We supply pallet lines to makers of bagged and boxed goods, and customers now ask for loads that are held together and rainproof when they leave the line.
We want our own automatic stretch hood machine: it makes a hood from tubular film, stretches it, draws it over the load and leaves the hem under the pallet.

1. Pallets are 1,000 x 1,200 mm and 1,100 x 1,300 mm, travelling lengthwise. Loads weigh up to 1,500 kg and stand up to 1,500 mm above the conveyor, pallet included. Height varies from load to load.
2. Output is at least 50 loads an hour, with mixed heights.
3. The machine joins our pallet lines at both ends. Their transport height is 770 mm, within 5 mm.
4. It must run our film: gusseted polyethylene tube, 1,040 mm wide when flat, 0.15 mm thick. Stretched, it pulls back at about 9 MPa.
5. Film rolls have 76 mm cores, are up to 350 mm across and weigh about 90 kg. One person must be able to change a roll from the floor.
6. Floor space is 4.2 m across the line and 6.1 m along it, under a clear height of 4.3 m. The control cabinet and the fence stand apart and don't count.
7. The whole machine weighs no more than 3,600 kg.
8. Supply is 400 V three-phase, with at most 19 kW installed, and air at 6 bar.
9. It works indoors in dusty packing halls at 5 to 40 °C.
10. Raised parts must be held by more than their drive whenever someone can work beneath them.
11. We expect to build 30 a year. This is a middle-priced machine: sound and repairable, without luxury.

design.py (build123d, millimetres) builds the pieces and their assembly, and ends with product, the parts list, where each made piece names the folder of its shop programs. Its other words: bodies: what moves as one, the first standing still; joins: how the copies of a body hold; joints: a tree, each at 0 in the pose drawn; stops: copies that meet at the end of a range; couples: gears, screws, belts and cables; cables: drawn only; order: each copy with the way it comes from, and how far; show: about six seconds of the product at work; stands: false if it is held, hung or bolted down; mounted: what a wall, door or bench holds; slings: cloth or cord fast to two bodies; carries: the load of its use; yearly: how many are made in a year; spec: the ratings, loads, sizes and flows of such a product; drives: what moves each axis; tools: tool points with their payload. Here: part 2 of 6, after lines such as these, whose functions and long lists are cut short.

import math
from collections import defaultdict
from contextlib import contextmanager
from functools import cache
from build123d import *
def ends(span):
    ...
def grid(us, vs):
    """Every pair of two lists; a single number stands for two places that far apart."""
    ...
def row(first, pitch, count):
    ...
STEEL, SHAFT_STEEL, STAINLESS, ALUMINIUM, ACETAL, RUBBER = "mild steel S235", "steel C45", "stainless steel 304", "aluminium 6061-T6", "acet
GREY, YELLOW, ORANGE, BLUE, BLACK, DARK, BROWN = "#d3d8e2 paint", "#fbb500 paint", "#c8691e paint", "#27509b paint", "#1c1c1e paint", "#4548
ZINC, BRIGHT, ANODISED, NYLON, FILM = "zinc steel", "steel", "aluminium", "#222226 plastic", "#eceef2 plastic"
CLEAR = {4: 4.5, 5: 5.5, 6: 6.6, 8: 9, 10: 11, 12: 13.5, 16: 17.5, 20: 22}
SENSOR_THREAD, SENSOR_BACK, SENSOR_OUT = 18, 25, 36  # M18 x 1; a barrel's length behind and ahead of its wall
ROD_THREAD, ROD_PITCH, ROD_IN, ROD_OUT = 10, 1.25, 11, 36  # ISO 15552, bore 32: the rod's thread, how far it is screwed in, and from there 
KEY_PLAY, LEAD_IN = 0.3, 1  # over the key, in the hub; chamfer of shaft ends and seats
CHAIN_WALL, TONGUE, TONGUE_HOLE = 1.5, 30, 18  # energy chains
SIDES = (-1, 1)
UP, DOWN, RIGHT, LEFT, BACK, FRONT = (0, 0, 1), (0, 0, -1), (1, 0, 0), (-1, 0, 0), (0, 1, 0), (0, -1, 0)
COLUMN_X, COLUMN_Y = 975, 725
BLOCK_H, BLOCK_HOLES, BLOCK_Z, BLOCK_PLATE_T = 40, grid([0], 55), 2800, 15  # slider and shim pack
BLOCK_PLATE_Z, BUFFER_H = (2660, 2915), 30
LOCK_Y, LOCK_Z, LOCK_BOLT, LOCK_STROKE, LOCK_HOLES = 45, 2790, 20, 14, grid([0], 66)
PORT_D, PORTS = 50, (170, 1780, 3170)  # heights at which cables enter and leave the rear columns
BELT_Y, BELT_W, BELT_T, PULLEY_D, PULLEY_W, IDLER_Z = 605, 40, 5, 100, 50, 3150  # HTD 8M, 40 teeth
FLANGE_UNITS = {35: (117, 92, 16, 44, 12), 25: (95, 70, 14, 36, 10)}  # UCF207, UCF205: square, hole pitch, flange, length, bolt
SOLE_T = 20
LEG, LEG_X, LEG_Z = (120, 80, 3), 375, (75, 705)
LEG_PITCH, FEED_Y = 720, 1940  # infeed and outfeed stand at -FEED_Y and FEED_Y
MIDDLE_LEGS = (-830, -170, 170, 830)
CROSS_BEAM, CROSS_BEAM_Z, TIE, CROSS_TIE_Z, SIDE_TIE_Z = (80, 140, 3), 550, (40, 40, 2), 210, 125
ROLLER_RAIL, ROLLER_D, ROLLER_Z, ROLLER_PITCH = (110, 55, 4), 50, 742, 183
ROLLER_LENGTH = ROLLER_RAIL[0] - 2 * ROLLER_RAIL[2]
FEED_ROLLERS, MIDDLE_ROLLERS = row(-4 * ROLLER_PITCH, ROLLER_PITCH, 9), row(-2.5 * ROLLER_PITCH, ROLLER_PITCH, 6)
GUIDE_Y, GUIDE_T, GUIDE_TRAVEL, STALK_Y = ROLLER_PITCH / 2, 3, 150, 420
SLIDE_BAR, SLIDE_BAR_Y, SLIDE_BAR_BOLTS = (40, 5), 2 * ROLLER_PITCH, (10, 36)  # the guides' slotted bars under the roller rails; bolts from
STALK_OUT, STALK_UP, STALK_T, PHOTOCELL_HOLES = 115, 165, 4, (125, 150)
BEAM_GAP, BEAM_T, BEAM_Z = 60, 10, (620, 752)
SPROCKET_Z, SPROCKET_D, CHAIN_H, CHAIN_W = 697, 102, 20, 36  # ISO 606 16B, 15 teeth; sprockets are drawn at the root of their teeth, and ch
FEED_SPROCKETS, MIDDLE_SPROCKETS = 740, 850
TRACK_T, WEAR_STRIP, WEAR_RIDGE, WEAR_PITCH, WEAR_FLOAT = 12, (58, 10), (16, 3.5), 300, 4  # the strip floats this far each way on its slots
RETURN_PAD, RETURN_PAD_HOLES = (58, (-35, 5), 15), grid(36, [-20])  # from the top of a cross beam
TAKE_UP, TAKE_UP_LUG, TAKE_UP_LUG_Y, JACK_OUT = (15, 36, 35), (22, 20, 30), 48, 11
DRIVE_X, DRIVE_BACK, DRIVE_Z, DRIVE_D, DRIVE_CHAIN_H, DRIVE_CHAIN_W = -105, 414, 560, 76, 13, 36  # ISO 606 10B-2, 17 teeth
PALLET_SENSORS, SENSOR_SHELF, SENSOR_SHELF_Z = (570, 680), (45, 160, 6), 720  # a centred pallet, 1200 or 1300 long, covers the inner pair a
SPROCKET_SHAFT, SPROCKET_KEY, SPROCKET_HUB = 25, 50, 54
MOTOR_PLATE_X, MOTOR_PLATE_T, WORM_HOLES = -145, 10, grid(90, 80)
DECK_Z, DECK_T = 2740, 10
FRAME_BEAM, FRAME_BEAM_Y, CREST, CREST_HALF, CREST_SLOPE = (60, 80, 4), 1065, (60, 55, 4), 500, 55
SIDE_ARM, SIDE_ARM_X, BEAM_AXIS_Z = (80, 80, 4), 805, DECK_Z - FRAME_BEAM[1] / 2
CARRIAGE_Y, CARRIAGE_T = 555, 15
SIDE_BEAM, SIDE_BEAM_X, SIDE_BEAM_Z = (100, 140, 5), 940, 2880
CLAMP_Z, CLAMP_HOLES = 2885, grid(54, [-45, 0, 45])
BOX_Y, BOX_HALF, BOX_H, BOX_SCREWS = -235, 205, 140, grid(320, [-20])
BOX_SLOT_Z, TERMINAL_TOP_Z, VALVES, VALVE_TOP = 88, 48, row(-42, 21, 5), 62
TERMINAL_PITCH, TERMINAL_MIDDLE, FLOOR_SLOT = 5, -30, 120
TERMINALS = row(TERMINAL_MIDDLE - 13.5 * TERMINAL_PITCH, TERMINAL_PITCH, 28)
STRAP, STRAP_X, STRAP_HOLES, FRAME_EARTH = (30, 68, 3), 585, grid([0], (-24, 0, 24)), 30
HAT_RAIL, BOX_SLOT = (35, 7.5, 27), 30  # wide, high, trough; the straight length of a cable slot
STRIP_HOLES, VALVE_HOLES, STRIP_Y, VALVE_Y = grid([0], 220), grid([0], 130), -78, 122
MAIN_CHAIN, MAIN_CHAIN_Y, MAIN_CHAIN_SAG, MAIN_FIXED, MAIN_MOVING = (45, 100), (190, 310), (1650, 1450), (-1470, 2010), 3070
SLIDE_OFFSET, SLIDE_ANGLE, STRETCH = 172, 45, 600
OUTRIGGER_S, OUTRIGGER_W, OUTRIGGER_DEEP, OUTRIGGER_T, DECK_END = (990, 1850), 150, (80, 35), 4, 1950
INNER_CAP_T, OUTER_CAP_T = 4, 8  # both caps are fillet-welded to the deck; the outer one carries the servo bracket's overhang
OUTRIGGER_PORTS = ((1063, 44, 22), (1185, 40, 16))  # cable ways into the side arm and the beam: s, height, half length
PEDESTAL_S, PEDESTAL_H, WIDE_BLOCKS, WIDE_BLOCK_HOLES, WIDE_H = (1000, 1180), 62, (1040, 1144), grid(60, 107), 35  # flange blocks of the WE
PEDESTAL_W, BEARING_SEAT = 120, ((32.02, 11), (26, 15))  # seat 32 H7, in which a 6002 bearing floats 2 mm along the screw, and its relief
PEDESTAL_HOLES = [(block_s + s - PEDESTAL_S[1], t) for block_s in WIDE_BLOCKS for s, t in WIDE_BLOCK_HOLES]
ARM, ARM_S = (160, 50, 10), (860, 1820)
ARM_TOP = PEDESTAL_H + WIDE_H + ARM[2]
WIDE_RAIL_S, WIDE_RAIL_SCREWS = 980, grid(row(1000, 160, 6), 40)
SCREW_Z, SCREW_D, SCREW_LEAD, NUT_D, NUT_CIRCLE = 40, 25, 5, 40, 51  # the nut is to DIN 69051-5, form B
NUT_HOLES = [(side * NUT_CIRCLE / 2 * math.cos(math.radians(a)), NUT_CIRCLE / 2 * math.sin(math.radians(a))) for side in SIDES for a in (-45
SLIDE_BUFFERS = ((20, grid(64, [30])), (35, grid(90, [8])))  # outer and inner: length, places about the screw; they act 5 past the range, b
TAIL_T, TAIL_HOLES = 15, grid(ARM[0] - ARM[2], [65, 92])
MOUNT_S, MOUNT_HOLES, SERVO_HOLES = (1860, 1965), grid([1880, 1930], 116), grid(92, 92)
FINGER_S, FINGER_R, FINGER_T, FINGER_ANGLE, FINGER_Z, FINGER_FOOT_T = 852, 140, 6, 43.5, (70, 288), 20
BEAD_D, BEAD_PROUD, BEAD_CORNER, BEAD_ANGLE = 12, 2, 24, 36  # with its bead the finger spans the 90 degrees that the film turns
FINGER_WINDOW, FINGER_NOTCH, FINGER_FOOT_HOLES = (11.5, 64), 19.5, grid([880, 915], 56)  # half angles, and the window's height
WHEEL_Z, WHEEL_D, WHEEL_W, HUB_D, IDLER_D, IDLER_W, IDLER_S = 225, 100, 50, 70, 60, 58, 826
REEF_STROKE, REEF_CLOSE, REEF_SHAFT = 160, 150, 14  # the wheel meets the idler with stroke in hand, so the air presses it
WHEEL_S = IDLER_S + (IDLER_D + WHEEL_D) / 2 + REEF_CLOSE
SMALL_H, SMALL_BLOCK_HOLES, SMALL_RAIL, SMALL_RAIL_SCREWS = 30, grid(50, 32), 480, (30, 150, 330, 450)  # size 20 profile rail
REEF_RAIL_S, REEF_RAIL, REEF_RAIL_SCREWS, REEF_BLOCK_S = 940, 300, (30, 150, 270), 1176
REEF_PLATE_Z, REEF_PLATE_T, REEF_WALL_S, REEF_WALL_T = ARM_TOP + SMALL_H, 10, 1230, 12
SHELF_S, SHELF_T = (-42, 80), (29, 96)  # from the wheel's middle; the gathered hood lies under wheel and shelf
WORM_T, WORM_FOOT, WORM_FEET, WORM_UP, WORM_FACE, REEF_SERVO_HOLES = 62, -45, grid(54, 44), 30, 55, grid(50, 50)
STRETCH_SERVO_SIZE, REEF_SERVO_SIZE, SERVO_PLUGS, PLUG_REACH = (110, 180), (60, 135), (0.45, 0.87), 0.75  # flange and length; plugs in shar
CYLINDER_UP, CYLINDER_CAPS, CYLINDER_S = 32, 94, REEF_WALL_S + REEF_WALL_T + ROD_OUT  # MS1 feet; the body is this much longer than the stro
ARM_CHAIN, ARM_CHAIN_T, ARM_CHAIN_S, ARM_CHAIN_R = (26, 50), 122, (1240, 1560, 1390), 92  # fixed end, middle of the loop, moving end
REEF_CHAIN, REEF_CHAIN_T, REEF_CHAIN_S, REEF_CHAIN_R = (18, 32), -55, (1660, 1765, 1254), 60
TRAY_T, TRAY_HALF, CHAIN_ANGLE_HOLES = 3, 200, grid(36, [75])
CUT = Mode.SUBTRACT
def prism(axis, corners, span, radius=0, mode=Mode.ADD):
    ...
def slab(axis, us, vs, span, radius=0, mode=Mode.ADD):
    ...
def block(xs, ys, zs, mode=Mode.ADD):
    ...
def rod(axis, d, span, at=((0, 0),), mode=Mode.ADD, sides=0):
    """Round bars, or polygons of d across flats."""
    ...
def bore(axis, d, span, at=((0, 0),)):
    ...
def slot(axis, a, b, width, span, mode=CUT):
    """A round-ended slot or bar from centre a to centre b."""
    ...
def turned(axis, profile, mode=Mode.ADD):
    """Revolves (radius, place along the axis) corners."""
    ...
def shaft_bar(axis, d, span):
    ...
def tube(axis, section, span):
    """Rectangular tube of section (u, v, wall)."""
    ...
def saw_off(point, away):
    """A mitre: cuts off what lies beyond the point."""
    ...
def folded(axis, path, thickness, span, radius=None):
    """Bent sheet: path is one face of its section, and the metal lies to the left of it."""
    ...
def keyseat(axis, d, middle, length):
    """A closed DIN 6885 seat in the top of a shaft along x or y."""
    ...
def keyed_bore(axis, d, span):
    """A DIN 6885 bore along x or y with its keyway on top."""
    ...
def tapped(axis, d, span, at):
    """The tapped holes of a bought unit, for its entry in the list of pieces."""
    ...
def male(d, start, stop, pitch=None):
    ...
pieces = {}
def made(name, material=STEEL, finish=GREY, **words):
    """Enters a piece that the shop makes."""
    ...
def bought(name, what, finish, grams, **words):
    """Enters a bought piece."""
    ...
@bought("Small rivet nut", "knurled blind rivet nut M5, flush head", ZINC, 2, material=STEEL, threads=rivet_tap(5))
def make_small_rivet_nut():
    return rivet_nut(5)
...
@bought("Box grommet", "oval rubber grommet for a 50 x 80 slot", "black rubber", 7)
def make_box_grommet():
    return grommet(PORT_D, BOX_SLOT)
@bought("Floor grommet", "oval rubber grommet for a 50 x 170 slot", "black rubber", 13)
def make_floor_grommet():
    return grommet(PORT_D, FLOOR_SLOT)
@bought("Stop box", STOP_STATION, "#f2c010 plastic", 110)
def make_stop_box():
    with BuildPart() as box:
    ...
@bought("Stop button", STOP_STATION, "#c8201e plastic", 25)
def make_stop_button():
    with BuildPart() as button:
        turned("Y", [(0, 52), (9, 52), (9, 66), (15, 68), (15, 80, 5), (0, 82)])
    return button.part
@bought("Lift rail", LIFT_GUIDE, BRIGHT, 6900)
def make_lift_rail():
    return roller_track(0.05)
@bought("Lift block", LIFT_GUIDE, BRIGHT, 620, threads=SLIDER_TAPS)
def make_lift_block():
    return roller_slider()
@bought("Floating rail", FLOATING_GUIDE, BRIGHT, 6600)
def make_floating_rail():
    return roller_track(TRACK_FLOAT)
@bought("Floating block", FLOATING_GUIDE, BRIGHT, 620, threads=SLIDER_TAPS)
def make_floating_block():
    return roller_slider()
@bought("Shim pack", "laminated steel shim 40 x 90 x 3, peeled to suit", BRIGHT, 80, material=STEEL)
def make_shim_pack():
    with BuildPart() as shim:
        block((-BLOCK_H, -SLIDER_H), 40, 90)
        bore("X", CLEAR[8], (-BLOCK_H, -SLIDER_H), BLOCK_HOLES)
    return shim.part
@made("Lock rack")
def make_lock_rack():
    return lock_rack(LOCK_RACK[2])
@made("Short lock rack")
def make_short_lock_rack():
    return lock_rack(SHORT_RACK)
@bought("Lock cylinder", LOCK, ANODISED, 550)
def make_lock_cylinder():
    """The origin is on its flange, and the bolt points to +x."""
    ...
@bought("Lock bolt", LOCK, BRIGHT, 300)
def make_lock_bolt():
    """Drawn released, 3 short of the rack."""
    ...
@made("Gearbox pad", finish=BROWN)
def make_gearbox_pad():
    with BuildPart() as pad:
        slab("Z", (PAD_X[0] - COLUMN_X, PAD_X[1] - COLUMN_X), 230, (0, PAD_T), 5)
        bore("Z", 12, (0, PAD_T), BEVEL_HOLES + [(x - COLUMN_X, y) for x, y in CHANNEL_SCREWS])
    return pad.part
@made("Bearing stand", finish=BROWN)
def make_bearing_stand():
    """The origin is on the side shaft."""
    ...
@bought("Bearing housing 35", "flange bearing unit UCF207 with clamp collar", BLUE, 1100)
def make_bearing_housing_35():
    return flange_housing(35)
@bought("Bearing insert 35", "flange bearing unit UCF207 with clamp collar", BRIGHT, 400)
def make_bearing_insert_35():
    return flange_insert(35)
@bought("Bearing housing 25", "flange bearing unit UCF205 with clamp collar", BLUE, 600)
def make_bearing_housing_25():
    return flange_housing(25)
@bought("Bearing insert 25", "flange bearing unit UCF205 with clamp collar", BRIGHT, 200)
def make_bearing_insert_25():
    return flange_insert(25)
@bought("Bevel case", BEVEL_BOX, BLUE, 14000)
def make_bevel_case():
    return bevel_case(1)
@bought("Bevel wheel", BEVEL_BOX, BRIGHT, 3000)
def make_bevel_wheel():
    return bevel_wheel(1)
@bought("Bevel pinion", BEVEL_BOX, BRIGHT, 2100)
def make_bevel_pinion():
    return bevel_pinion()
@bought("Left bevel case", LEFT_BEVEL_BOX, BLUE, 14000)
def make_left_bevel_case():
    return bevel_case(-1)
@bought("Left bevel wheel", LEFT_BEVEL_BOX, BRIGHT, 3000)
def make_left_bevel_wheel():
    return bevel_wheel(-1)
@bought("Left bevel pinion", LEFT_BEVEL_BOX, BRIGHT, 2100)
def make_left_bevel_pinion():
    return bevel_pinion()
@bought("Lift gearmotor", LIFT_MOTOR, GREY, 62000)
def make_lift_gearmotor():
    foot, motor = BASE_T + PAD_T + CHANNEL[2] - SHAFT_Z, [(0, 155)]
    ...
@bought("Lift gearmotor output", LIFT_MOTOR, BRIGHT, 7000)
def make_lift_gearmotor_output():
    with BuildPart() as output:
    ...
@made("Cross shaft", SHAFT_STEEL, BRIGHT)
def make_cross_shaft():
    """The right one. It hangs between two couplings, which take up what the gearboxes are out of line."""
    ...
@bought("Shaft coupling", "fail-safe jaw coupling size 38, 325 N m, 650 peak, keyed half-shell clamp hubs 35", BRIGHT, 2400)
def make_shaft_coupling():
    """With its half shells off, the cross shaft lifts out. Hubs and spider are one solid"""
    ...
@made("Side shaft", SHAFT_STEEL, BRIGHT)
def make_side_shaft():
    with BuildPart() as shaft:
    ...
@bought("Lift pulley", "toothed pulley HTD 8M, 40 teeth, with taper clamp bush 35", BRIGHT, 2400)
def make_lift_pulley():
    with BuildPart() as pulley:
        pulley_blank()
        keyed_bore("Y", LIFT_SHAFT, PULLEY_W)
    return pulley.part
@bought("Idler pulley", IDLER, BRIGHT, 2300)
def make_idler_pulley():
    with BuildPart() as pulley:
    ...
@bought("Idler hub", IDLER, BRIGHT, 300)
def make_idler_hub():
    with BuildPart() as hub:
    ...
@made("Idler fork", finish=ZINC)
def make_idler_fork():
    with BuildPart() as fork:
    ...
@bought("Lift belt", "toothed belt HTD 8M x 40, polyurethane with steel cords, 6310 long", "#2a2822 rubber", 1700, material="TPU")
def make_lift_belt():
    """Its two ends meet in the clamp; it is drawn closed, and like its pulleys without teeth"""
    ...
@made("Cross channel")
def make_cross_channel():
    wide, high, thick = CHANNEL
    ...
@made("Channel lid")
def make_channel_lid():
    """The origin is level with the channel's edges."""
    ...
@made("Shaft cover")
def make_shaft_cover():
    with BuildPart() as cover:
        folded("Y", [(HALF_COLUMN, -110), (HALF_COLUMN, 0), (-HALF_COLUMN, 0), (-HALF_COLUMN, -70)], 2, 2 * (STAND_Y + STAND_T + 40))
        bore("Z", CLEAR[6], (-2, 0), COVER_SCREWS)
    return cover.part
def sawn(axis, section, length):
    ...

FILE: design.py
@made("Conveyor leg")
def make_conveyor_leg():
    with BuildPart() as leg:
        tube("Z", LEG, (0, LEG_Z[1] - LEG_Z[0]))
        bore("X", 16, (LEG[0] / 2 - LEG[2], LEG[0] / 2), [(0, 65)])  # vent, on the outer face
    return leg.part


@made("Leg sole")
def make_leg_sole():
    with BuildPart() as sole:
        block(LEG[0], LEG[1], (-SOLE_T, 0))
        bore("Z", 20, (-SOLE_T, 0))
    return sole.part


@bought("Conveyor foot", "levelling foot M20 x 110 with anchor plate and lock nut", "#8a8480 steel", 900, threads=male(20, (0, 0, 120), (0, 0, LEG_Z[0] - SOLE_T)))
def make_conveyor_foot():
    with BuildPart() as foot:
        slab("Z", 70, 170, (0, 8), 12)
        rod("Z", 20, (0, 120))
        rod("Z", 24, (8, 22), sides=6)
        rod("Z", 30, (LEG_Z[0] - SOLE_T - 10, LEG_Z[0] - SOLE_T), sides=6)
        bore("Z", 13, (0, 8), grid([0], 130))
    return foot.part


@made("Conveyor cross beam")
def make_conveyor_cross_beam():
    wide, high, wall = CROSS_BEAM
    with BuildPart() as beam:
        tube("X", CROSS_BEAM, 2 * LEG_X - LEG[0])
        bore("Y", 5, (wide / 2 - wall, wide / 2), [(x, z + high / 2) for x, z in RETURN_PAD_HOLES])
    return beam.part


@made("Conveyor cross tie")
def make_conveyor_cross_tie():
    return sawn("X", TIE, 2 * LEG_X - LEG[0])


@made("Feed side tie")
def make_feed_side_tie():
    return sawn("Y", TIE, LEG_PITCH - LEG[1])


@made("Middle side tie")
def make_middle_side_tie():
    return sawn("Y", TIE, MIDDLE_LEGS[3] - MIDDLE_LEGS[2] - LEG[1])


def roller_rail(rollers, overhang, bars=()):
    wide, high, thick = ROLLER_RAIL
    with BuildPart() as rail:
        folded("Y", [(-wide / 2, high), (-wide / 2, 0), (wide / 2, 0), (wide / 2, high)], thick, 2 * (rollers[-1] + overhang))
        bore("X", CLEAR[8], wide, grid(rollers, [ROLLER_Z - LEG_Z[1]]))
        if bars:
            bore("Z", CLEAR[8], (0, thick), grid(SLIDE_BAR_BOLTS, bars))
    return rail.part


@made("Feed roller rail")
def make_feed_roller_rail():
    return roller_rail(FEED_ROLLERS, 30, [end * SLIDE_BAR_Y + side * GUIDE_Y for end, side in grid(SIDES, SIDES)])


@made("Middle roller rail")
def make_middle_roller_rail():
    return roller_rail(MIDDLE_ROLLERS, 50)


@made("End roller rail")
def make_end_roller_rail():
    return roller_rail([0], LEG[1] / 2)


@bought("Conveyor roller", "heavy conveyor roller 50 x 94, plated, two sealed bearings, axle tapped M8", ZINC, 650, threads=roller_taps(ROLLER_LENGTH))
def make_conveyor_roller():
    return roller(ROLLER_D, ROLLER_LENGTH)


@made("Side guide", STAINLESS, "stainless steel")
def make_side_guide():
    """The origin is on the rail's outer face, at the height of the rollers."""
    with BuildPart() as guide:
        folded("Z", [(15, 550), (0, 490), (0, -490), (15, -550)], GUIDE_T, (-30, 78))
        fillet(guide.edges().filter_by(lambda edge: abs(edge.length - GUIDE_T) < 0.01 and abs(edge.center().Y) > 540).group_by(Axis.Z)[-1], 15)
        bore("X", 20, (0, GUIDE_T), grid(MIDDLE_ROLLERS, [0]))  # closed up, it passes over the rollers' bolts
    return guide.part


@made("Guide bar", STAINLESS, "stainless steel")
def make_guide_bar():
    """Carries the side guide, whose origin it shares, and slides out under the roller rail."""
    wide, thick = SLIDE_BAR
    under, (near, away) = LEG_Z[1] - ROLLER_Z - thick, (x - ROLLER_RAIL[0] / 2 for x in SLIDE_BAR_BOLTS)
    with BuildPart() as bar:
        folded("Y", [(near - GUIDE_TRAVEL - 16, under), (GUIDE_T + thick, under), (GUIDE_T + thick, 5)], thick, wide)
        slot("Z", (near - GUIDE_TRAVEL, 0), (away, 0), CLEAR[8], (under, under + thick))
    return bar.part


@made("Photocell stalk", STAINLESS, "stainless steel")
def make_photocell_stalk():
    with BuildPart() as stalk:
        folded("Y", [(STALK_OUT, STALK_UP), (STALK_OUT, 85), (0, 28), (0, -16)], STALK_T, 25)
        bore("X", CLEAR[4], (STALK_OUT, STALK_OUT + STALK_T), grid([0], PHOTOCELL_HOLES))
    return stalk.part


@bought("Photocell", "through-beam photocell 24 V", "#8a3a34 plastic", 40, threads=tapped("X", 4, (0, -10), grid([0], PHOTOCELL_HOLES)))
def make_photocell():
    with BuildPart() as cell:
        slab("X", 22, (PHOTOCELL_HOLES[0] - 10, PHOTOCELL_HOLES[1] + 12), (-30, 0), 3)
        rod("X", 14, (-33, 0), [(0, PHOTOCELL_HOLES[1] - 4)])
        bore("X", 4, (-10, 0), grid([0], PHOTOCELL_HOLES))
    return cell.part


def chain_cheek(reach):
    """The origin is midway between the sprockets; the drive end is at +y."""
    low, high = (z - SPROCKET_Z for z in BEAM_Z)
    pitch = FLANGE_UNITS[SPROCKET_SHAFT][1]
    with BuildPart() as cheek:
        prism("X", [(-reach - 62, low, 5), (reach + 62, low, 5), (reach + 62, high, 12), (-reach - 62, high, 45)], BEAM_T)
        slot("X", (-reach - 22, 0), (-reach + 8, 0), CLEAR[16], BEAM_T)  # the tail sprocket is drawn back to tension the chain
        bore("X", 34, BEAM_T, [(reach, 0)])
        bore("X", 24, BEAM_T, [(105 - reach, -36)])  # for oiling the return strand
        bore("X", 10, BEAM_T, [(reach + y, z) for y, z in grid(pitch, pitch)])
    return cheek.part


@made("Feed chain cheek")
def make_feed_chain_cheek():
    return chain_cheek(FEED_SPROCKETS)


@made("Middle chain cheek")
def make_middle_chain_cheek():
    return chain_cheek(MIDDLE_SPROCKETS)


TRACK_TOP = SPROCKET_D / 2 - 1 - WEAR_STRIP[1]


def wear_screws(reach):
    return grid(WEAR_STRIP[0] - 10, row(-WEAR_PITCH, WEAR_PITCH, 3) + ends(2 * (reach - 100)))


def chain_track(reach):
    with BuildPart() as track:
        block(BEAM_GAP, 2 * (reach - 75), (-TRACK_T, 0))
        bore("Z", 5, (-TRACK_T, 0), wear_screws(reach))
    return track.part


def wear_strip(reach):
    """The chain's rollers run on its ridge, and the plates hang clear. The middle pair of screws locates it; the others sit snug in slots, so that it can grow with warmth."""
    wide, thick = WEAR_STRIP
    with BuildPart() as strip:
        block(wide, 2 * (reach - 75), (0, thick))
        block(WEAR_RIDGE[0], 2 * (reach - 75), (thick, thick + WEAR_RIDGE[1]))
        bore("Z", CLEAR[5], (0, thick), [(x, y) for x, y in wear_screws(reach) if y == 0])
        for x, y in wear_screws(reach):
            if y != 0:
                slot("Z", (x, y - WEAR_FLOAT), (x, y + WEAR_FLOAT), CLEAR[5], (0, thick))
    return strip.part


@bought("Feed wear strip", "UHMW-PE chain guide, T profile for 16B-1, 1330 long, drilled and slotted", "#2f6b46 plastic", 800, material="HDPE")
def make_feed_wear_strip():
    return wear_strip(FEED_SPROCKETS)


@bought("Middle wear strip", "UHMW-PE chain guide, T profile for 16B-1, 1550 long, drilled and slotted", "#2f6b46 plastic", 930, material="HDPE")
def make_middle_wear_strip():
    return wear_strip(MIDDLE_SPROCKETS)


@made("Return pad", ACETAL, "#e6e6e0 plastic")
def make_return_pad():
    """Keeps the chain's lower strand off the cross beam."""
    with BuildPart() as pad:
        slab("Y", *RETURN_PAD[:2], (0, RETURN_PAD[2]), 3)
        bore("Y", CLEAR[5], (0, RETURN_PAD[2]), RETURN_PAD_HOLES)
    return pad.part


@made("Tension block", finish=ZINC)
def make_tension_block():
    """Sits on the tail sprocket's axle; its jack screw pushes it along the cheek."""
    thick, long, high = TAKE_UP
    with BuildPart() as slider:
        block((0, thick), long, high)
        bore("X", CLEAR[16], (0, thick))
    return slider.part


@made("Tension lug")
def make_tension_lug():
    out, thick, high = TAKE_UP_LUG
    with BuildPart() as lug:
        block((0, out), thick, high)
        bore("Y", 10, thick, [(JACK_OUT, 0)])
    return lug.part


@made("Sensor shelf")
def make_sensor_shelf():
    wide, long, thick = SENSOR_SHELF
    with BuildPart() as shelf:
        prism("Z", [(0, -long / 2, 0), (wide, -long / 2), (wide, long / 2), (0, long / 2, 0)], (-thick, 0), 8)
        bore("Z", SENSOR_THREAD, (-thick, 0), grid([wide / 2 + 3], PALLET_SENSORS[1] - PALLET_SENSORS[0]))
    return shelf.part


@made("Feed chain track")
def make_feed_chain_track():
    return chain_track(FEED_SPROCKETS)


@made("Middle chain track")
def make_middle_chain_track():
    return chain_track(MIDDLE_SPROCKETS)


def roller_chain(reach):
    middle, outer = (SPROCKET_D + CHAIN_H) / 2, SPROCKET_D + 2 * CHAIN_H
    pins = paced(arc((reach, 0), middle, -90, 90) + arc((-reach, 0), middle, 90, 270) + [(reach, -middle)], 25.4)
    links = [((a[0] + b[0]) / 2, (a[1] + b[1]) / 2) for a, b in zip(pins, pins[1:])]
    with BuildPart() as chain:
        slot("X", (-reach, 0), (reach, 0), outer, CHAIN_W, Mode.ADD)
        slot("X", (-reach, 0), (reach, 0), SPROCKET_D, CHAIN_W)
        block(WEAR_RIDGE[0] + 1, 2 * (reach - 70), (0, SPROCKET_D / 2 + WEAR_RIDGE[1] - 1), CUT)  # between the plates, up to the rollers
        on_top = [y for y, z in links if z > middle - 0.1]
        rod("Z", 16, (SPROCKET_D / 2 + 8, outer), grid([0], on_top), CUT, 4)  # the gaps between the rollers
        rod("X", 7, CHAIN_W, [(y, outer / 2) for y in on_top] + [p for end in SIDES for p in arc((end * reach, 0), outer / 2, 90 - end * 15, 90 - end * 165)[::4]], CUT, 4)
    return chain.part


@bought("Feed chain", "roller chain 16B-1, 132 links", "#4a4440 steel", 9000)
def make_feed_chain():
    return roller_chain(FEED_SPROCKETS)


@bought("Middle chain", "roller chain 16B-1, 150 links", "#4a4440 steel", 10200)
def make_middle_chain():
    return roller_chain(MIDDLE_SPROCKETS)


@bought("Drive chain", "duplex roller chain 10B-2, 72 links, breaking load 44.5 kN", "#4a4440 steel", 2100)
def make_drive_chain():
    with BuildPart() as chain:
        slot("X", (0, 0), (-DRIVE_BACK, DRIVE_Z - SPROCKET_Z), DRIVE_D + 2 * DRIVE_CHAIN_H, DRIVE_CHAIN_W, Mode.ADD)
        slot("X", (0, 0), (-DRIVE_BACK, DRIVE_Z - SPROCKET_Z), DRIVE_D, DRIVE_CHAIN_W)
    return chain.part


@bought("Head sprocket", "sprocket 16B, 15 teeth, keyed 25, slit clamp hub with its screws across the shaft", BRIGHT, 1600)
def make_head_sprocket():
    """Its screws are reached from above, between the cheeks."""
    with BuildPart() as sprocket:
        rod("X", SPROCKET_D, 16)
        rod("X", 70, SPROCKET_HUB)
        keyed_bore("X", SPROCKET_SHAFT, SPROCKET_HUB)
        for side in SIDES:
            block((side * 9, side * SPROCKET_HUB / 2), (0, 35), 2, CUT)
    return sprocket.part


@bought("Drive sprocket", "duplex sprocket 10B-2, 17 teeth, keyed 25, with clamp hub", BRIGHT, 1100)
def make_drive_sprocket():
    with BuildPart() as sprocket:
        rod("X", DRIVE_D, 25.5)
        rod("X", 56, SPROCKET_HUB)
        keyed_bore("X", SPROCKET_SHAFT, SPROCKET_HUB)
    return sprocket.part


TAIL = "idler sprocket 16B, 15 teeth, on a sealed ball bearing"


@bought("Tail sprocket", TAIL, BRIGHT, 1000)
def make_tail_sprocket():
    with BuildPart() as sprocket:
        rod("X", SPROCKET_D, 16)
        rod("X", 56, 24)
        bore("X", 28.1, 24)
        bore("X", 40.1, 12.1)
    return sprocket.part


@bought("Tail hub", TAIL, BRIGHT, 250)
def make_tail_hub():
    with BuildPart() as hub:
        rod("X", 28, BEAM_GAP)
        rod("X", 40, 12)
        bore("X", 16.2, BEAM_GAP)
    return hub.part


@made("Sprocket shaft", SHAFT_STEEL, BRIGHT)
def make_sprocket_shaft():
    with BuildPart() as shaft:
        shaft_bar("X", SPROCKET_SHAFT, (DRIVE_X - SPROCKET_HUB / 2 - 2, 80))
        for x in (DRIVE_X, 0):
            keyseat("X", SPROCKET_SHAFT, x, SPROCKET_KEY)
    return shaft.part


def motor_plate(near, away):
    """Spans between two cross beams; the origin is on the gear motor's shaft."""
    with BuildPart() as plate:
        block((0, MOTOR_PLATE_T), (near, away), (-70, 58))
        bore("X", 40, (0, MOTOR_PLATE_T))
        for y, z in WORM_HOLES:
            slot("X", (y - 6, z), (y + 6, z), CLEAR[10], (0, MOTOR_PLATE_T))  # the motor is drawn back to tension its chain
    return plate.part


@made("Feed motor plate")
def make_feed_motor_plate():
    y = FEED_SPROCKETS - DRIVE_BACK
    return motor_plate(LEG[1] / 2 - y, LEG_PITCH - LEG[1] / 2 - y)


@made("Middle motor plate")
def make_middle_motor_plate():
    y = MIDDLE_SPROCKETS - DRIVE_BACK
    return motor_plate(MIDDLE_LEGS[2] + LEG[1] / 2 - y, MIDDLE_LEGS[3] - LEG[1] / 2 - y)


CONVEYOR_MOTOR = "worm gear motor 400 V 1.1 kW, 35:1, shaft 25, with spring brake and encoder"


@bought("Conveyor motor", CONVEYOR_MOTOR, BLUE, 21000, threads=tapped("X", 10, (0, -18), WORM_HOLES))
def make_conveyor_motor():
    worm = [(-72, -75)]
    with BuildPart() as case:
        slab("X", 160, (-125, 85), (-125, 0), 25)
        rod("Y", 120, (80, 95), worm)
        rod("Y", 130, (95, 260), worm)
        rod("Y", 138, (260, 335), worm)
        slab("Y", (-170, -130), (-110, -40), (130, 220), 5)
        bore("X", 25.1, (-110, 0))
        bore("X", 110.1, (-80.05, -44.95))
        bore("X", 10, (-18, 0), WORM_HOLES)
    return case.part


@bought("Conveyor motor shaft", CONVEYOR_MOTOR, BRIGHT, 2500)
def make_conveyor_motor_shaft():
    with BuildPart() as shaft:
        rod("X", 25, (-105, DRIVE_X - MOTOR_PLATE_X + SPROCKET_HUB / 2))
        rod("X", 110, (-80, -45))
        keyseat("X", SPROCKET_SHAFT, DRIVE_X - MOTOR_PLATE_X, SPROCKET_KEY)
    return shaft.part


# ---------------------------------------------------------------- lifting frame
DIAGONAL = OUTRIGGER_W / 2 / math.sin(math.radians(SLIDE_ANGLE))  # an outrigger's half width, measured along x or y


@made("Frame beam")
def make_frame_beam():
    """The rear one, mitred to the sides of two outriggers."""
    half = FRAME_BEAM_Y - SLIDE_OFFSET - DIAGONAL
    with BuildPart() as beam:
        tube("X", FRAME_BEAM, 2 * half + 200)
        for side in SIDES:
            saw_off((side * half, 0, 0), (side, -1, 0))
        bore("Y", 6, (-FRAME_BEAM[0] / 2, FRAME_BEAM[2] - FRAME_BEAM[0] / 2), [(x + side * STRAP_X, z) for x, z in STRAP_HOLES for side in SIDES])
    return beam.part


@made("Beam strap")
def make_beam_strap():
    with BuildPart() as strap:
        slab("Y", *STRAP[:2], (-STRAP[2], 0), 3)
        bore("Y", CLEAR[6], (-STRAP[2], 0), STRAP_HOLES)
    return strap.part


@made("Frame crest")
def make_frame_crest():
    lean = math.radians(CREST_SLOPE)
    with BuildPart() as crest:
        tube("X", CREST, 2 * CREST_HALF + 200)
        for side in SIDES:
            saw_off((side * CREST_HALF, 0, 0), (side * math.cos(lean), 0, math.sin(lean)))
    return crest.part


@made("Crest cap")
def make_crest_cap():
    with BuildPart() as cap:
        slab("Z", CREST[1] / math.cos(math.radians(CREST_SLOPE)) - 4, CREST[0] - 2, (0, 3), 4)
    return cap.part


@made("Side arm")
def make_side_arm():
    length = SIDE_ARM_X + SLIDE_OFFSET - DIAGONAL - CARRIAGE_Y - CARRIAGE_T
    with BuildPart() as arm:
        tube("Y", SIDE_ARM, (0, length + 100))
        saw_off((0, length, 0), (-1, 1, 0))
    return arm.part


OUTRIGGER_TAPER = math.atan2(OUTRIGGER_DEEP[0] - OUTRIGGER_DEEP[1], OUTRIGGER_S[1] - OUTRIGGER_S[0])


@made("Outrigger")
def make_outrigger():
    """A tapered channel, lying on its back; the origin is at the foot of its deep end."""
    half, length, deep = OUTRIGGER_W / 2, OUTRIGGER_S[1] - OUTRIGGER_S[0], OUTRIGGER_DEEP[0] / math.cos(OUTRIGGER_TAPER)
    with BuildPart() as channel:
        folded("X", [(-half, deep + 5), (-half, 0), (half, 0), (half, deep + 5)], OUTRIGGER_T, (0, length))
        saw_off((0, 0, deep), (math.sin(OUTRIGGER_TAPER), 0, math.cos(OUTRIGGER_TAPER)))
        for s, z, reach in OUTRIGGER_PORTS:
            slot("Y", (s - reach - OUTRIGGER_S[0], z), (s + reach - OUTRIGGER_S[0], z), 38, OUTRIGGER_W)
    return channel.part


def outrigger_cap(along, thick, cable_way=False):
    """Its top edge meets the deck so far along the channel."""
    deep = OUTRIGGER_DEEP[0] / math.cos(OUTRIGGER_TAPER) - along * math.tan(OUTRIGGER_TAPER)
    with BuildPart() as cap:
        prism("X", [(-OUTRIGGER_W / 2, 0, 9), (OUTRIGGER_W / 2, 0, 9), (OUTRIGGER_W / 2, deep), (-OUTRIGGER_W / 2, deep)], (0, thick))
        if cable_way:
            slot("X", (-40, deep / 2 + 1), (40, deep / 2 + 1), 18, (0, thick))
    return cap.part


@made("Inner outrigger cap")
def make_inner_outrigger_cap():
    return outrigger_cap(0, INNER_CAP_T)


@made("Outer outrigger cap")
def make_outer_outrigger_cap():
    return outrigger_cap(OUTRIGGER_S[1] - OUTRIGGER_S[0] + OUTER_CAP_T, OUTER_CAP_T, True)


@made("Deck")
def make_deck():
    """Faced and drilled once it is welded to its outrigger, so that guide and screw bearings stand in line."""
    with BuildPart() as deck:
        block((-10, DECK_END - OUTRIGGER_S[0]), OUTRIGGER_W, (-DECK_T, 0))
        bore("Z", 6, (-DECK_T, 0), [(s + PEDESTAL_S[1] - OUTRIGGER_S[0], t) for s, t in PEDESTAL_HOLES])
        bore("Z", 8, (-DECK_T, 0), [(s - OUTRIGGER_S[0], t) for s, t in MOUNT_HOLES])
    return deck.part


@made("Chain tray")
def make_chain_tray():
    """The origin is under the middle of the chain, which is screwed to one end or the other."""
    with BuildPart() as tray:
        folded("X", [(OUTRIGGER_W / 2 - 12 - ARM_CHAIN_T, 0), (34, 0), (34, 24)], TRAY_T, 2 * TRAY_HALF + 40)
        bore("Z", CLEAR[5], (0, TRAY_T), grid(2 * TRAY_HALF, ARM_CHAIN[1] / 2))
    return tray.part


@made("Carriage plate")
def make_carriage_plate():
    """The origin is on the side beam's axis."""
    corners = [(995, 2800), (995, 2960), (900, 3020), (800, 3020), (690, 2945), (745, 2720), (760, 2650), (880, 2650)]
    with BuildPart() as plate:
        prism("Y", [(x - SIDE_BEAM_X, z - SIDE_BEAM_Z) for x, z in corners], CARRIAGE_T, 8)
        bore("Y", 56, CARRIAGE_T, [(SIDE_ARM_X - SIDE_BEAM_X, BEAM_AXIS_Z - SIDE_BEAM_Z)])  # cable way into the side arm
    return plate.part


@made("Block plate")
def make_block_plate():
    """Takes a guide's slider, guides a lock bolt, and meets the buffers."""
    with BuildPart() as plate:
        block(BLOCK_PLATE_T, (CARRIAGE_Y + CARRIAGE_T - COLUMN_Y, 55), tuple(z - BLOCK_Z for z in BLOCK_PLATE_Z))
        bore("X", CLEAR[8], BLOCK_PLATE_T, BLOCK_HOLES)
        bore("X", LOCK_BOLT + 0.5, BLOCK_PLATE_T, [(-LOCK_Y, LOCK_Z - BLOCK_Z)])
        bore("X", 6, BLOCK_PLATE_T, [(y - LOCK_Y, z + LOCK_Z - BLOCK_Z) for y, z in LOCK_HOLES])
    return plate.part


def clamp_plate(thick, hole):
    with BuildPart() as plate:
        block((0, thick), 2 * (BELT_Y - CARRIAGE_Y - CARRIAGE_T), 120)
        bore("X", hole, (0, thick), CLAMP_HOLES)
    return plate.part


@made("Belt anchor")
def make_belt_anchor():
    return clamp_plate(20, 6)


@bought("Belt clamp", "toothed clamp plate for HTD 8M x 40", ANODISED, 220)
def make_belt_clamp():
    with BuildPart() as plate:
        add(clamp_plate(BELT_T + 8, CLEAR[6]))
        block((0, BELT_T), BELT_W + 1, 120, CUT)
    return plate.part


@made("Frame side beam")
def make_frame_side_beam():
    wide, high, wall = SIDE_BEAM
    with BuildPart() as beam:
        tube("Y", SIDE_BEAM, 2 * CARRIAGE_Y)
        bore("Z", 5, (high / 2 - wall, high / 2), [(x, y + BOX_Y + STRIP_Y) for x, y in STRIP_HOLES] + [(x, y + BOX_Y + VALVE_Y) for x, y in VALVE_HOLES])
        bore("X", 5, wide, [(y + BOX_Y, z + high / 2) for y, z in BOX_SCREWS])
        bore("Z", 6, (high / 2 - wall, high / 2), [(0, FRAME_EARTH)])  # earth screw
    return beam.part


@made("Frame box end", finish=ORANGE)
def make_frame_box_end():
    with BuildPart() as end:
        prism("Y", [(-SIDE_BEAM[0] / 2, 0), (SIDE_BEAM[0] / 2, 0), (SIDE_BEAM[0] / 2, BOX_H - 2, 3), (-SIDE_BEAM[0] / 2, BOX_H - 2, 3)], 3)
        slot("Y", (-BOX_SLOT / 2, BOX_SLOT_Z), (BOX_SLOT / 2, BOX_SLOT_Z), PORT_D, 3)
    return end.part


@made("Frame box cover", finish=ORANGE)
def make_frame_box_cover():
    """One of two halves."""
    half = SIDE_BEAM[0] / 2 + 2
    with BuildPart() as cover:
        folded("Y", [(half, -32), (half, BOX_H), (0.3, BOX_H)], 2, 2 * BOX_HALF + 3)
        bore("X", CLEAR[5], 2 * half, BOX_SCREWS)
    return cover.part


@bought("Mounting rail", "DIN rail 35 x 7.5, 240 long", ZINC, 75)
def make_mounting_rail():
    wide, high, trough = HAT_RAIL
    with BuildPart() as rail:  # EN 60715 top hat
        block(trough, 240, (0, high))
        block(wide, 240, (high - 1, high))
        block(trough - 2, 240, (1, high), CUT)
        bore("Z", CLEAR[5], (0, 1), STRIP_HOLES)
    return rail.part


@bought("Terminal strip", "clip-on block of 28 four-level terminals 2.5 mm2, 500 V 24 A (112 poles, each terminal with an earth foot), and a field bus input and output module, 24 V", "#8c9096 plastic", 625)
def make_terminal_strip():
    wide, high, trough = HAT_RAIL
    with BuildPart() as strip:
        block(50, (TERMINALS[0] - TERMINAL_PITCH / 2, 100), (high - 3, 16))
        for y in TERMINALS:
            slab("Y", 56, (high, TERMINAL_TOP_Z), (y - 2.3, y + 2.3), 5)
        slab("Y", 70, (high, 65), (42, 100), 4)
        block(wide, 240, (high - 1, high), CUT)
        block(trough + 4, 240, (0, high), CUT)
    return strip.part


@bought("Valve island", "valve island 24 V, five 5/2 valves, 6 bar, with silencer", "#4b78b4 plastic", 650)
def make_valve_island():
    with BuildPart() as island:
        block(70, 145, (0, 6))
        block(70, 112, (0, 28))
        for y in VALVES:
            slab("Y", 66, (28, VALVE_TOP), (y - 9, y + 9), 3)
        bore("Z", CLEAR[5], (0, 6), VALVE_HOLES)
    return island.part


def chain_plate(low, high):
    """Takes the two large energy chains; the origin is at the height of their screws."""
    with BuildPart() as plate:
        slab("X", MAIN_CHAIN_Y[1] - MAIN_CHAIN_Y[0] + MAIN_CHAIN[1] + 20, (low, high), (0, 6), 5)
        bore("X", 5, (0, 6), [(y + middle - sum(MAIN_CHAIN_Y) / 2, 0) for middle in MAIN_CHAIN_Y for y in ends(MAIN_CHAIN[1] / 2)])
    return plate.part


@made("Chain plate")
def make_chain_plate():
    return chain_plate(-230, 25)

# ---------------------------------------------------------------- slides
@made("Pedestal", ALUMINIUM, ANODISED)
def make_pedestal():
    """Carries the two guide blocks and the screw's support bearing, whose face is the origin."""
    with BuildPart() as pedestal:
        block((PEDESTAL_S[0] - PEDESTAL_S[1], 0), PEDESTAL_W, (0, PEDESTAL_H))
        bore("Z", CLEAR[6], (0, PEDESTAL_H), PEDESTAL_HOLES)
        for d, deep in BEARING_SEAT:
            bore("X", d, (-deep, 0), [(0, SCREW_Z)])
        chamfer(pedestal.edges().filter_by(GeomType.CIRCLE).group_by(Axis.X)[-1], LEAD_IN / 2)
    return pedestal.part


def bearing_ring(inside, outside):
    with BuildPart() as ring:
        rod("Z", outside, (0, 9))
        bore("Z", inside, (0, 9))
    return ring.part


pieces["Screw bearing outer"] = pieces["Screw bearing inner"] = {"bought": "BEARING 6002"}


@cache
def make_screw_bearing_outer():
    return bearing_ring(20.5, 32)


@cache
def make_screw_bearing_inner():
    return bearing_ring(15, 20.4)


WIDE_GUIDE = "wide profile rail guide WE35, rail 840 tapped from below, two blocks"
WIDE_RAIL_TAPS = [(s - WIDE_RAIL_S, t) for s, t in WIDE_RAIL_SCREWS]


@bought("Wide rail", WIDE_GUIDE, BRIGHT, 8000, threads=tapped("Z", 6, (0, -12), WIDE_RAIL_TAPS))
def make_wide_rail():
    with BuildPart() as rail:
        block((0, ARM_S[1] - WIDE_RAIL_S), 69, (-19, 0))
        for side in SIDES:
            block((0, ARM_S[1] - WIDE_RAIL_S), (side * 31.5, side * 35), (-13, -7), CUT)
        bore("Z", 6, (-12, 0), WIDE_RAIL_TAPS)
    return rail.part


@bought("Wide block", WIDE_GUIDE, BRIGHT, 1300)
def make_wide_block():
    with BuildPart() as runner:
        block(103, 92, (0, WIDE_H - 4))
        block(78, 120, (0, 14))
        block(103, 69.1, (WIDE_H - 19.05, WIDE_H), CUT)
        for side in SIDES:
            block(103, (side * 31.55, side * 35), (WIDE_H - 12.95, WIDE_H - 7.05))
        bore("Z", CLEAR[6], (0, 14), WIDE_BLOCK_HOLES)
    return runner.part


def cylinder_feet(stroke):
    return grid([-24, stroke + CYLINDER_CAPS + 24], 32)


REEF_CHAIN_FIXED = grid([REEF_CHAIN_S[0] - TONGUE_HOLE], [REEF_CHAIN_T + t for t in ends(REEF_CHAIN[1] / 2)])


@made("Slide arm", "aluminium 6063-T6", "#dfe2e8 aluminium")
def make_slide_arm():
    """An extruded channel, open downward; the origin is on top of its tail."""
    wide, high, wall = ARM
    length, shifted = ARM_S[1] - ARM_S[0], lambda holes, s0=0: [(s + s0 - ARM_S[1], t) for s, t in holes]
    with BuildPart() as arm:
        block((-length, 0), wide, (-high, 0))
        block((-length, 0), wide - 2 * wall, (-high, -wall), CUT)
        bore("Z", CLEAR[6], (-wall, 0), shifted(WIDE_RAIL_SCREWS))
        bore("Z", 8, (-wall, 0), shifted(FINGER_FOOT_HOLES))
        bore("Z", 6, (-wall, 0), shifted(cylinder_feet(REEF_STROKE), CYLINDER_S))
        bore("Z", 5, (-wall, 0), shifted(grid(REEF_RAIL_SCREWS, [0]), REEF_RAIL_S) + shifted(REEF_CHAIN_FIXED))
        bore("Y", 6, wide, [(s, z - ARM_TOP) for s, z in shifted(CHAIN_ANGLE_HOLES, ARM_CHAIN_S[2] - TONGUE_HOLE)])
        bore("X", 5, (-21, 0), [(t, z - ARM_TOP) for t, z in TAIL_HOLES])
    return arm.part


@made("Tail plate", finish=ZINC)
def make_tail_plate():
    """The origin is on the ball screw."""
    half = ARM[0] / 2 + 4
    with BuildPart() as plate:
        prism("X", [(-half, ARM_TOP - SCREW_Z), (-half, 12), (-40, -32), (40, -32), (half, 12), (half, ARM_TOP - SCREW_Z)], (0, TAIL_T), 3)
        bore("X", NUT_D + 0.5, (0, TAIL_T))  # the nut finds its place on the screw before it is tightened
        bore("X", 6, (0, TAIL_T), NUT_HOLES + SLIDE_BUFFERS[0][1] + SLIDE_BUFFERS[1][1])
        bore("X", CLEAR[5], (0, TAIL_T), [(t, z - SCREW_Z) for t, z in TAIL_HOLES])
    return plate.part


def slide_buffer(length):
    with BuildPart() as buffer:
        rod("Z", 20, (0, length))
        rod("Z", 6, (-12, 0))
    return buffer.part


BUFFER_STUD = male(6, (0, 0, 0), (0, 0, -12))


@bought("Outer slide buffer", "rubber buffer 20 x 20 with M6 stud", "black rubber", 14, threads=BUFFER_STUD)
def make_outer_slide_buffer():
    return slide_buffer(SLIDE_BUFFERS[0][0])


@bought("Inner slide buffer", "rubber buffer 20 x 35 with M6 stud", "black rubber", 20, threads=BUFFER_STUD)
def make_inner_slide_buffer():
    return slide_buffer(SLIDE_BUFFERS[1][0])


BALL_SCREW = "rolled ball screw 25 x 5 with flanged nut DIN 69051-5 form B, wipers and machined ends"


@bought("Ball screw", BALL_SCREW, BRIGHT, 2700)
def make_ball_screw():
    """The origin is the shoulder at the fixed bearing."""
    inner = PEDESTAL_S[1] - MOUNT_S[0]
    with BuildPart() as screw:
        rod("X", SCREW_D, (inner + 4, 0))
        rod("X", 19, (inner, 0))
        rod("X", 15.01, (inner - 10, 0))  # k5
        rod("X", 20, (0, 42))
        rod("X", 16, (0, 64))
    return screw.part


@bought("Ball nut", BALL_SCREW, BRIGHT, 380)
def make_ball_nut():
    with BuildPart() as nut:
        rod("X", 62, (0, 10))
        block((0, 10), 62, 48, Mode.INTERSECT)
        rod("X", NUT_D, (-41, 0))
        bore("X", SCREW_D + 0.1, (-41, 10))
        bore("X", CLEAR[6], (0, 10), NUT_HOLES)
    return nut.part


MOUNT = "servo bracket with paired angular-contact bearings 7204 and clamp nut"
MOUNT_LENGTH = MOUNT_S[1] - MOUNT_S[0]


@bought("Servo bracket", MOUNT, DARK, 2600, threads=tapped("X", 8, (MOUNT_LENGTH, MOUNT_LENGTH - 14), SERVO_HOLES))
def make_servo_bracket():
    with BuildPart() as bracket:
        slab("X", 84, 2 * SCREW_Z, (0, MOUNT_LENGTH), 4)
        block((5, 85), 140, (-SCREW_Z, 12 - SCREW_Z))
        slab("X", 110, 110, (MOUNT_LENGTH - 14, MOUNT_LENGTH), 8)
        bore("X", 30.1, (0, 40))
        bore("X", 42.1, (5.95, 28.05))
        bore("X", 60, (34, MOUNT_LENGTH))
        bore("X", 95, (MOUNT_LENGTH - 4, MOUNT_LENGTH))
        block((42, 86), 50, (0, 50), CUT)  # window for the coupling's screws
        bore("Z", CLEAR[8], (-SCREW_Z, 12 - SCREW_Z), [(s - MOUNT_S[0], t) for s, t in MOUNT_HOLES])
        bore("X", 8, (MOUNT_LENGTH - 14, MOUNT_LENGTH), SERVO_HOLES)
    return bracket.part


@bought("Thrust bearing", MOUNT, BRIGHT, 220)
def make_thrust_bearing():
    with BuildPart() as rings:
        rod("X", 30, (0, 42))
        rod("X", 42, (6, 28))
        bore("X", 20, (0, 42))
    return rings.part


@bought("Coupling", "jaw coupling 40 x 46 with clamp hubs 16 and 19", ANODISED, 130)
def make_coupling():
    with BuildPart() as coupling:
        rod("X", 40, (44, 90))
        bore("X", 16, (44, 66))
        bore("X", 19, (66, 90))
    return coupling.part


def servo_case(flange, length, shaft, holes, screw, pilot):
    """The origin is on the flange, and the shaft points to -x."""
    rotor, waist = 0.5 * flange, flange - 0.36 * flange
    with BuildPart() as case:
        slab("X", flange, flange, (0, 12), 0.08 * flange)
        rod("X", 0.94 * flange, (12, 0.8 * length), sides=8)
        for u, v in ((waist, flange), (flange, waist)):
            slab("X", u, v, (0.22 * length, 0.74 * length), 2)
        rod("X", 0.8 * flange, (0, length))  # encoder cap
        rod("X", pilot, (-3, 0))
        rod("Y", 0.24 * flange, (0, PLUG_REACH * flange), grid([share * length for share in SERVO_PLUGS], [0]))  # power and encoder plugs
        bore("X", shaft + 0.1, (-3, 0.8 * length))
        bore("X", rotor + 0.1, (19.95, 0.7 * length + 0.05))
        bore("X", CLEAR[screw], (0, 12), holes)
    return case.part


def servo_rotor(flange, length, shaft, out):
    with BuildPart() as rotor:
        rod("X", shaft, (-out, 0.78 * length))
        rod("X", 0.5 * flange, (20, 0.7 * length))
    return rotor.part


STRETCH_SERVO = "AC servo motor 220 V 1.2 kW, 4 N m, 3000 rpm, flange 110, absolute encoder, spring brake 24 V 8 N m"


@bought("Stretch servo", STRETCH_SERVO, DARK, 5600)
def make_stretch_servo():
    return servo_case(*STRETCH_SERVO_SIZE, 19, SERVO_HOLES, 8, 94.95)


@bought("Stretch rotor", STRETCH_SERVO, BRIGHT, 1600)
def make_stretch_rotor():
    return servo_rotor(*STRETCH_SERVO_SIZE, 19, 37)


def sector(half_angle, radius):
    """A wedge about +x, from the axis of the finger's curve."""
    return [(-FINGER_R, 0), *[(radius - FINGER_R, side * radius * math.tan(math.radians(half_angle))) for side in SIDES]]


@made("Finger", STAINLESS, "polished stainless steel")
def make_finger():
    """The origin is under its crest. The idler looks through the window, and the foot passes through the notch."""
    with BuildPart() as finger:
        rod("Z", 2 * FINGER_R, FINGER_Z, [(-FINGER_R, 0)])
        bore("Z", 2 * (FINGER_R - FINGER_T), FINGER_Z, [(-FINGER_R, 0)])
        prism("Z", sector(FINGER_ANGLE, 2 * FINGER_R), FINGER_Z, mode=Mode.INTERSECT)
        fillet(finger.edges().filter_by(GeomType.LINE).group_by(Axis.Z)[-1], BEAD_CORNER - BEAD_D / 2)
        prism("Z", sector(FINGER_WINDOW[0], 2 * FINGER_R), (WHEEL_Z - FINGER_WINDOW[1] / 2, WHEEL_Z + FINGER_WINDOW[1] / 2), mode=CUT)
        prism("Z", sector(FINGER_NOTCH, 2 * FINGER_R), (0, ARM_TOP + FINGER_FOOT_T), mode=CUT)
    return finger.part


BEAD_R, BEAD_Z = FINGER_R + BEAD_PROUD - BEAD_D / 2, FINGER_Z[1] + BEAD_D / 2


def on_bead(angle, past, z):
    """A point at that angle of the bead's bow, and so far on along its tangent."""
    return Vector(BEAD_R, past, z).rotate(Axis.Z, angle) - Vector(FINGER_R, 0, 0)


@made("Finger bead", STAINLESS, "polished stainless steel")
def make_finger_bead():
    """Round bar along the finger's sides and top: the film runs over it, and meets no edge."""
    with BuildPart() as bead:
        with BuildLine() as path:
            for side in SIDES:
                foot, knee = (on_bead(side * BEAD_ANGLE, side * BEAD_CORNER, z) for z in (FINGER_Z[0], BEAD_Z - BEAD_CORNER))
                Line(foot, knee)
                TangentArc(knee, on_bead(side * BEAD_ANGLE, 0, BEAD_Z), tangent=UP)
            ThreePointArc(*[on_bead(side * BEAD_ANGLE, 0, BEAD_Z) for side in (-1, 0, 1)])
        with BuildSketch(Plane(foot)):
            Circle(BEAD_D / 2)
        sweep(path=path.wire())
    return bead.part


@made("Finger foot", STAINLESS, "stainless steel")
def make_finger_foot():
    with BuildPart() as foot:
        slab("Z", (-55, 80), 88, (0, FINGER_FOOT_T), 6)
        bore("Z", CLEAR[8], (0, FINGER_FOOT_T), [(s - FINGER_S, t) for s, t in FINGER_FOOT_HOLES])
    return foot.part


RIB_T = 5
RIB_EDGE = math.sqrt((FINGER_R - FINGER_T) ** 2 - (IDLER_W / 2 + RIB_T) ** 2) - FINGER_R


@made("Finger rib", STAINLESS, "stainless steel")
def make_finger_rib():
    with BuildPart() as rib:
        prism("Y", [(RIB_EDGE, ARM_TOP + FINGER_FOOT_T), (RIB_EDGE, FINGER_Z[1] - 8), (-22, FINGER_Z[1] - 8, 5), (-48, WHEEL_Z, 30), (-48, ARM_TOP + FINGER_FOOT_T)], RIB_T)
        bore("Y", CLEAR[8], RIB_T, [(IDLER_S - FINGER_S, WHEEL_Z)])
    return rib.part


@bought("Finger idler", "polyurethane roller 60 x 50, two sealed bearings, axle tapped M8", "#e8e8e4 plastic", 260, threads=roller_taps(IDLER_W))
def make_finger_idler():
    return roller(IDLER_D, IDLER_W)


def small_rail(length, screws):
    with BuildPart() as rail:
        block((0, length), 20, (0, 17.5))
        for side in SIDES:
            block((0, length), (side * 8, side * 10), (7, 12), CUT)
        bore("Z", 6, (0, 17.5), grid(screws, [0]))
        bore("Z", 9.5, (9, 17.5), grid(screws, [0]))
    return rail.part


def small_block():
    with BuildPart() as runner:
        block(92, 44, (4.6, SMALL_H))
        block(92, 20.1, (0, 17.55), CUT)
        for side in SIDES:
            block(92, (side * 8.05, side * 11), (7.05, 11.95))
        bore("Z", 5, (SMALL_H - 8, SMALL_H), SMALL_BLOCK_HOLES)
    return runner.part


SMALL_BLOCK_TAPS = tapped("Z", 5, (SMALL_H, SMALL_H - 8), SMALL_BLOCK_HOLES)


@bought("Reef rail", "profile rail guide HGH20HA, rail 300", BRIGHT, 620)
def make_reef_rail():
    return small_rail(REEF_RAIL, REEF_RAIL_SCREWS)


@bought("Reef block", "profile rail guide HGH20HA, rail 300", BRIGHT, 390, threads=SMALL_BLOCK_TAPS)
def make_reef_block():
    return small_block()


@made("Reef carriage", finish=ZINC)
def make_reef_carriage():
    """The origin is under the wheel's axis."""
    front, back = SHELF_S[1] - REEF_PLATE_T, REEF_WALL_S - WHEEL_S
    with BuildPart() as plate:
        prism("Z", [(front, -30), (back, -72, 0), (back, 40, 0), (SHELF_S[1] + 10, SHELF_T[1]), (front, SHELF_T[1], 0)], (0, REEF_PLATE_T), 4)
        bore("Z", CLEAR[5], (0, REEF_PLATE_T), [(s + REEF_BLOCK_S - WHEEL_S, t) for s, t in SMALL_BLOCK_HOLES])
    return plate.part


SHELF_Z = WHEEL_Z + WORM_FOOT - REEF_PLATE_T


@made("Reef riser", finish=ZINC)
def make_reef_riser():
    with BuildPart() as riser:
        block((-REEF_PLATE_T, 0), SHELF_T, (0, SHELF_Z - REEF_PLATE_Z - REEF_PLATE_T))
    return riser.part


@made("Reef shelf", finish=ZINC)
def make_reef_shelf():
    """Carries the worm gearbox above the gathered film; the origin is under the wheel's axis."""
    with BuildPart() as shelf:
        prism("Z", [(SHELF_S[0], SHELF_T[0]), (SHELF_S[1], SHELF_T[0], 0), (SHELF_S[1], SHELF_T[1], 0), (SHELF_S[0], SHELF_T[1])], (0, REEF_PLATE_T), 10)
        bore("Z", CLEAR[6], (0, REEF_PLATE_T), [(s, t + WORM_T) for s, t in WORM_FEET])
    return shelf.part


REEF_WALL_TOP = ARM_TOP + 2 * REEF_CHAIN_R


@made("Reef wall", finish=ZINC)
def make_reef_wall():
    """Takes the cylinder's rod, which is the origin, and on top the small energy chain."""
    top = REEF_WALL_TOP - ARM_TOP - CYLINDER_UP
    with BuildPart() as wall:
        prism("X", [(25, -13), (25, 20), (REEF_CHAIN_T + 20, top), (REEF_CHAIN_T - 20, top), (REEF_CHAIN_T - 20, -13)], (0, REEF_WALL_T), 3)
        bore("X", ROD_THREAD, (0, REEF_WALL_T))
        bore("Z", 5, (top - 12, top), grid([REEF_WALL_T / 2], [REEF_CHAIN_T + t for t in ends(REEF_CHAIN[1] / 2)]))
    return wall.part


WORM_BOX = "worm gearbox size 30, 20:1, output shaft 14, servo flange 60 with clamp input"
REEF_SERVO_TAPS = [(t, z + WORM_UP) for t, z in REEF_SERVO_HOLES]


@bought("Worm case", WORM_BOX, BLUE, 900, threads=tapped("Z", 6, (WORM_FOOT, WORM_FOOT + 10), WORM_FEET) + tapped("X", 4, (WORM_FACE, WORM_FACE - 10), REEF_SERVO_TAPS))
def make_worm_case():
    with BuildPart() as case:
        slab("Y", 80, (WORM_FOOT, 56), 56, 6)
        rod("Y", 58, 62)
        slab("X", 60, (WORM_UP - 30, WORM_UP + 30), (38, WORM_FACE), 4)
        bore("Y", 20.1, 62)
        bore("Y", 40.1, 20.1)
        bore("X", 19.9, (-30, WORM_FACE), [(0, WORM_UP)])
        bore("X", 50, (WORM_FACE - 3, WORM_FACE), [(0, WORM_UP)])
        bore("Z", 6, (WORM_FOOT, WORM_FOOT + 10), WORM_FEET)
        bore("X", 4, (WORM_FACE - 10, WORM_FACE), REEF_SERVO_TAPS)
    return case.part


@bought("Worm", WORM_BOX, BRIGHT, 150)
def make_worm():
    with BuildPart() as worm:
        rod("X", 19.8, (-29.95, WORM_FACE - 3.05))
        bore("X", 14, (WORM_FACE - 32, WORM_FACE))
    return worm.part


@bought("Worm wheel", WORM_BOX, BRIGHT, 330, threads=tapped("Y", 6, (-WORM_T - WHEEL_W / 2 + 1, -WORM_T - WHEEL_W / 2 + 17), [(0, 0)]))
def make_worm_wheel():
    tip = -WORM_T - WHEEL_W / 2 + 1
    with BuildPart() as wheel:
        rod("Y", 20, (WHEEL_W / 2 - WORM_T, 31))
        rod("Y", 40, 20)
        rod("Y", REEF_SHAFT, (tip, 0))
        keyseat("Y", REEF_SHAFT, -WORM_T, 32)
        bore("Y", 6, (tip, tip + 16))
    return wheel.part


REEF_SERVO = "AC servo motor 220 V 400 W, 1.3 N m, 3000 rpm, flange 60, encoder"


@bought("Reef servo", REEF_SERVO, "#d9d4d0 paint", 1000)
def make_reef_servo():
    return servo_case(*REEF_SERVO_SIZE, 14, REEF_SERVO_HOLES, 4, 49.95)


@bought("Reef rotor", REEF_SERVO, BRIGHT, 400)
def make_reef_rotor():
    return servo_rotor(*REEF_SERVO_SIZE, 14, 30)


@made("Wheel hub", ALUMINIUM, ANODISED)
def make_wheel_hub():
    half = WHEEL_W / 2
    with BuildPart() as hub:
        shaft_bar("Y", HUB_D, WHEEL_W)
        turned("Y", [(0, half), (REEF_SHAFT / 2 + LEAD_IN / 2, half), (0, half - REEF_SHAFT / 2 - LEAD_IN / 2)], CUT)
        keyed_bore("Y", REEF_SHAFT, WHEEL_W)
    return hub.part


@made("Wheel tyre", RUBBER, "#8a4a22 rubber")
def make_wheel_tyre():
    with BuildPart() as tyre:
        rod("Y", WHEEL_D, WHEEL_W)
        bore("Y", HUB_D, WHEEL_W)
    return tyre.part


@bought("Hub washer", "washer ISO 7094 M6, 22 x 2", ZINC, 5.5)
def make_hub_washer():
    with BuildPart() as washer:
        rod("Z", 22, (0, 2))
        bore("Z", CLEAR[6], (0, 2))
    return washer.part

def cylinder_body(stroke):
    """ISO 15552, bore 32, on its feet; the origin is where the rod leaves, toward -x."""
    length = stroke + CYLINDER_CAPS
    with BuildPart() as body:
        slab("X", 45, 45, (0, length), 7)
        for x in (0, length - 26):
            slab("X", 48, 48, (x, x + 26), 4)
        for wall, toe in (((-4, 0), (-35, 0)), ((length, length + 4), (length, length + 35))):
            block(wall, 48, (-CYLINDER_UP, -8))
            block(toe, 48, (-CYLINDER_UP, 4 - CYLINDER_UP))
        bore("X", 12.1, (-4, 30))
        bore("X", 32, (29, length - 39))
        bore("Z", CLEAR[6], (-CYLINDER_UP, 4 - CYLINDER_UP), cylinder_feet(stroke))
    return body.part


def cylinder_rod(stroke):
    """Drawn in, with its lock nut."""
    with BuildPart() as piston:
        rod("X", 12, (10 - ROD_OUT, stroke + 40))
        rod("X", ROD_THREAD, (-ROD_OUT - ROD_IN, 0))
        rod("X", 17, (-ROD_OUT, 5 - ROD_OUT), sides=6)
        rod("X", 31.9, (stroke + 30, stroke + 54))
    return piston.part


ROD_END = male(ROD_THREAD, (-ROD_OUT, 0, 0), (-ROD_OUT - ROD_IN, 0, 0), ROD_PITCH)
REEF_CYLINDER = "pneumatic cylinder ISO 15552, 32 x 160, cushioned, with feet and two reed switches"


@bought("Reef cylinder", REEF_CYLINDER, "#dfe2e8 aluminium", 900)
def make_reef_cylinder():
    return cylinder_body(REEF_STROKE)


@bought("Reef piston", REEF_CYLINDER, BRIGHT, 290, threads=ROD_END)
def make_reef_piston():
    return cylinder_rod(REEF_STROKE)


ARM_CHAIN_TOP = TRAY_T + 2 * ARM_CHAIN_R
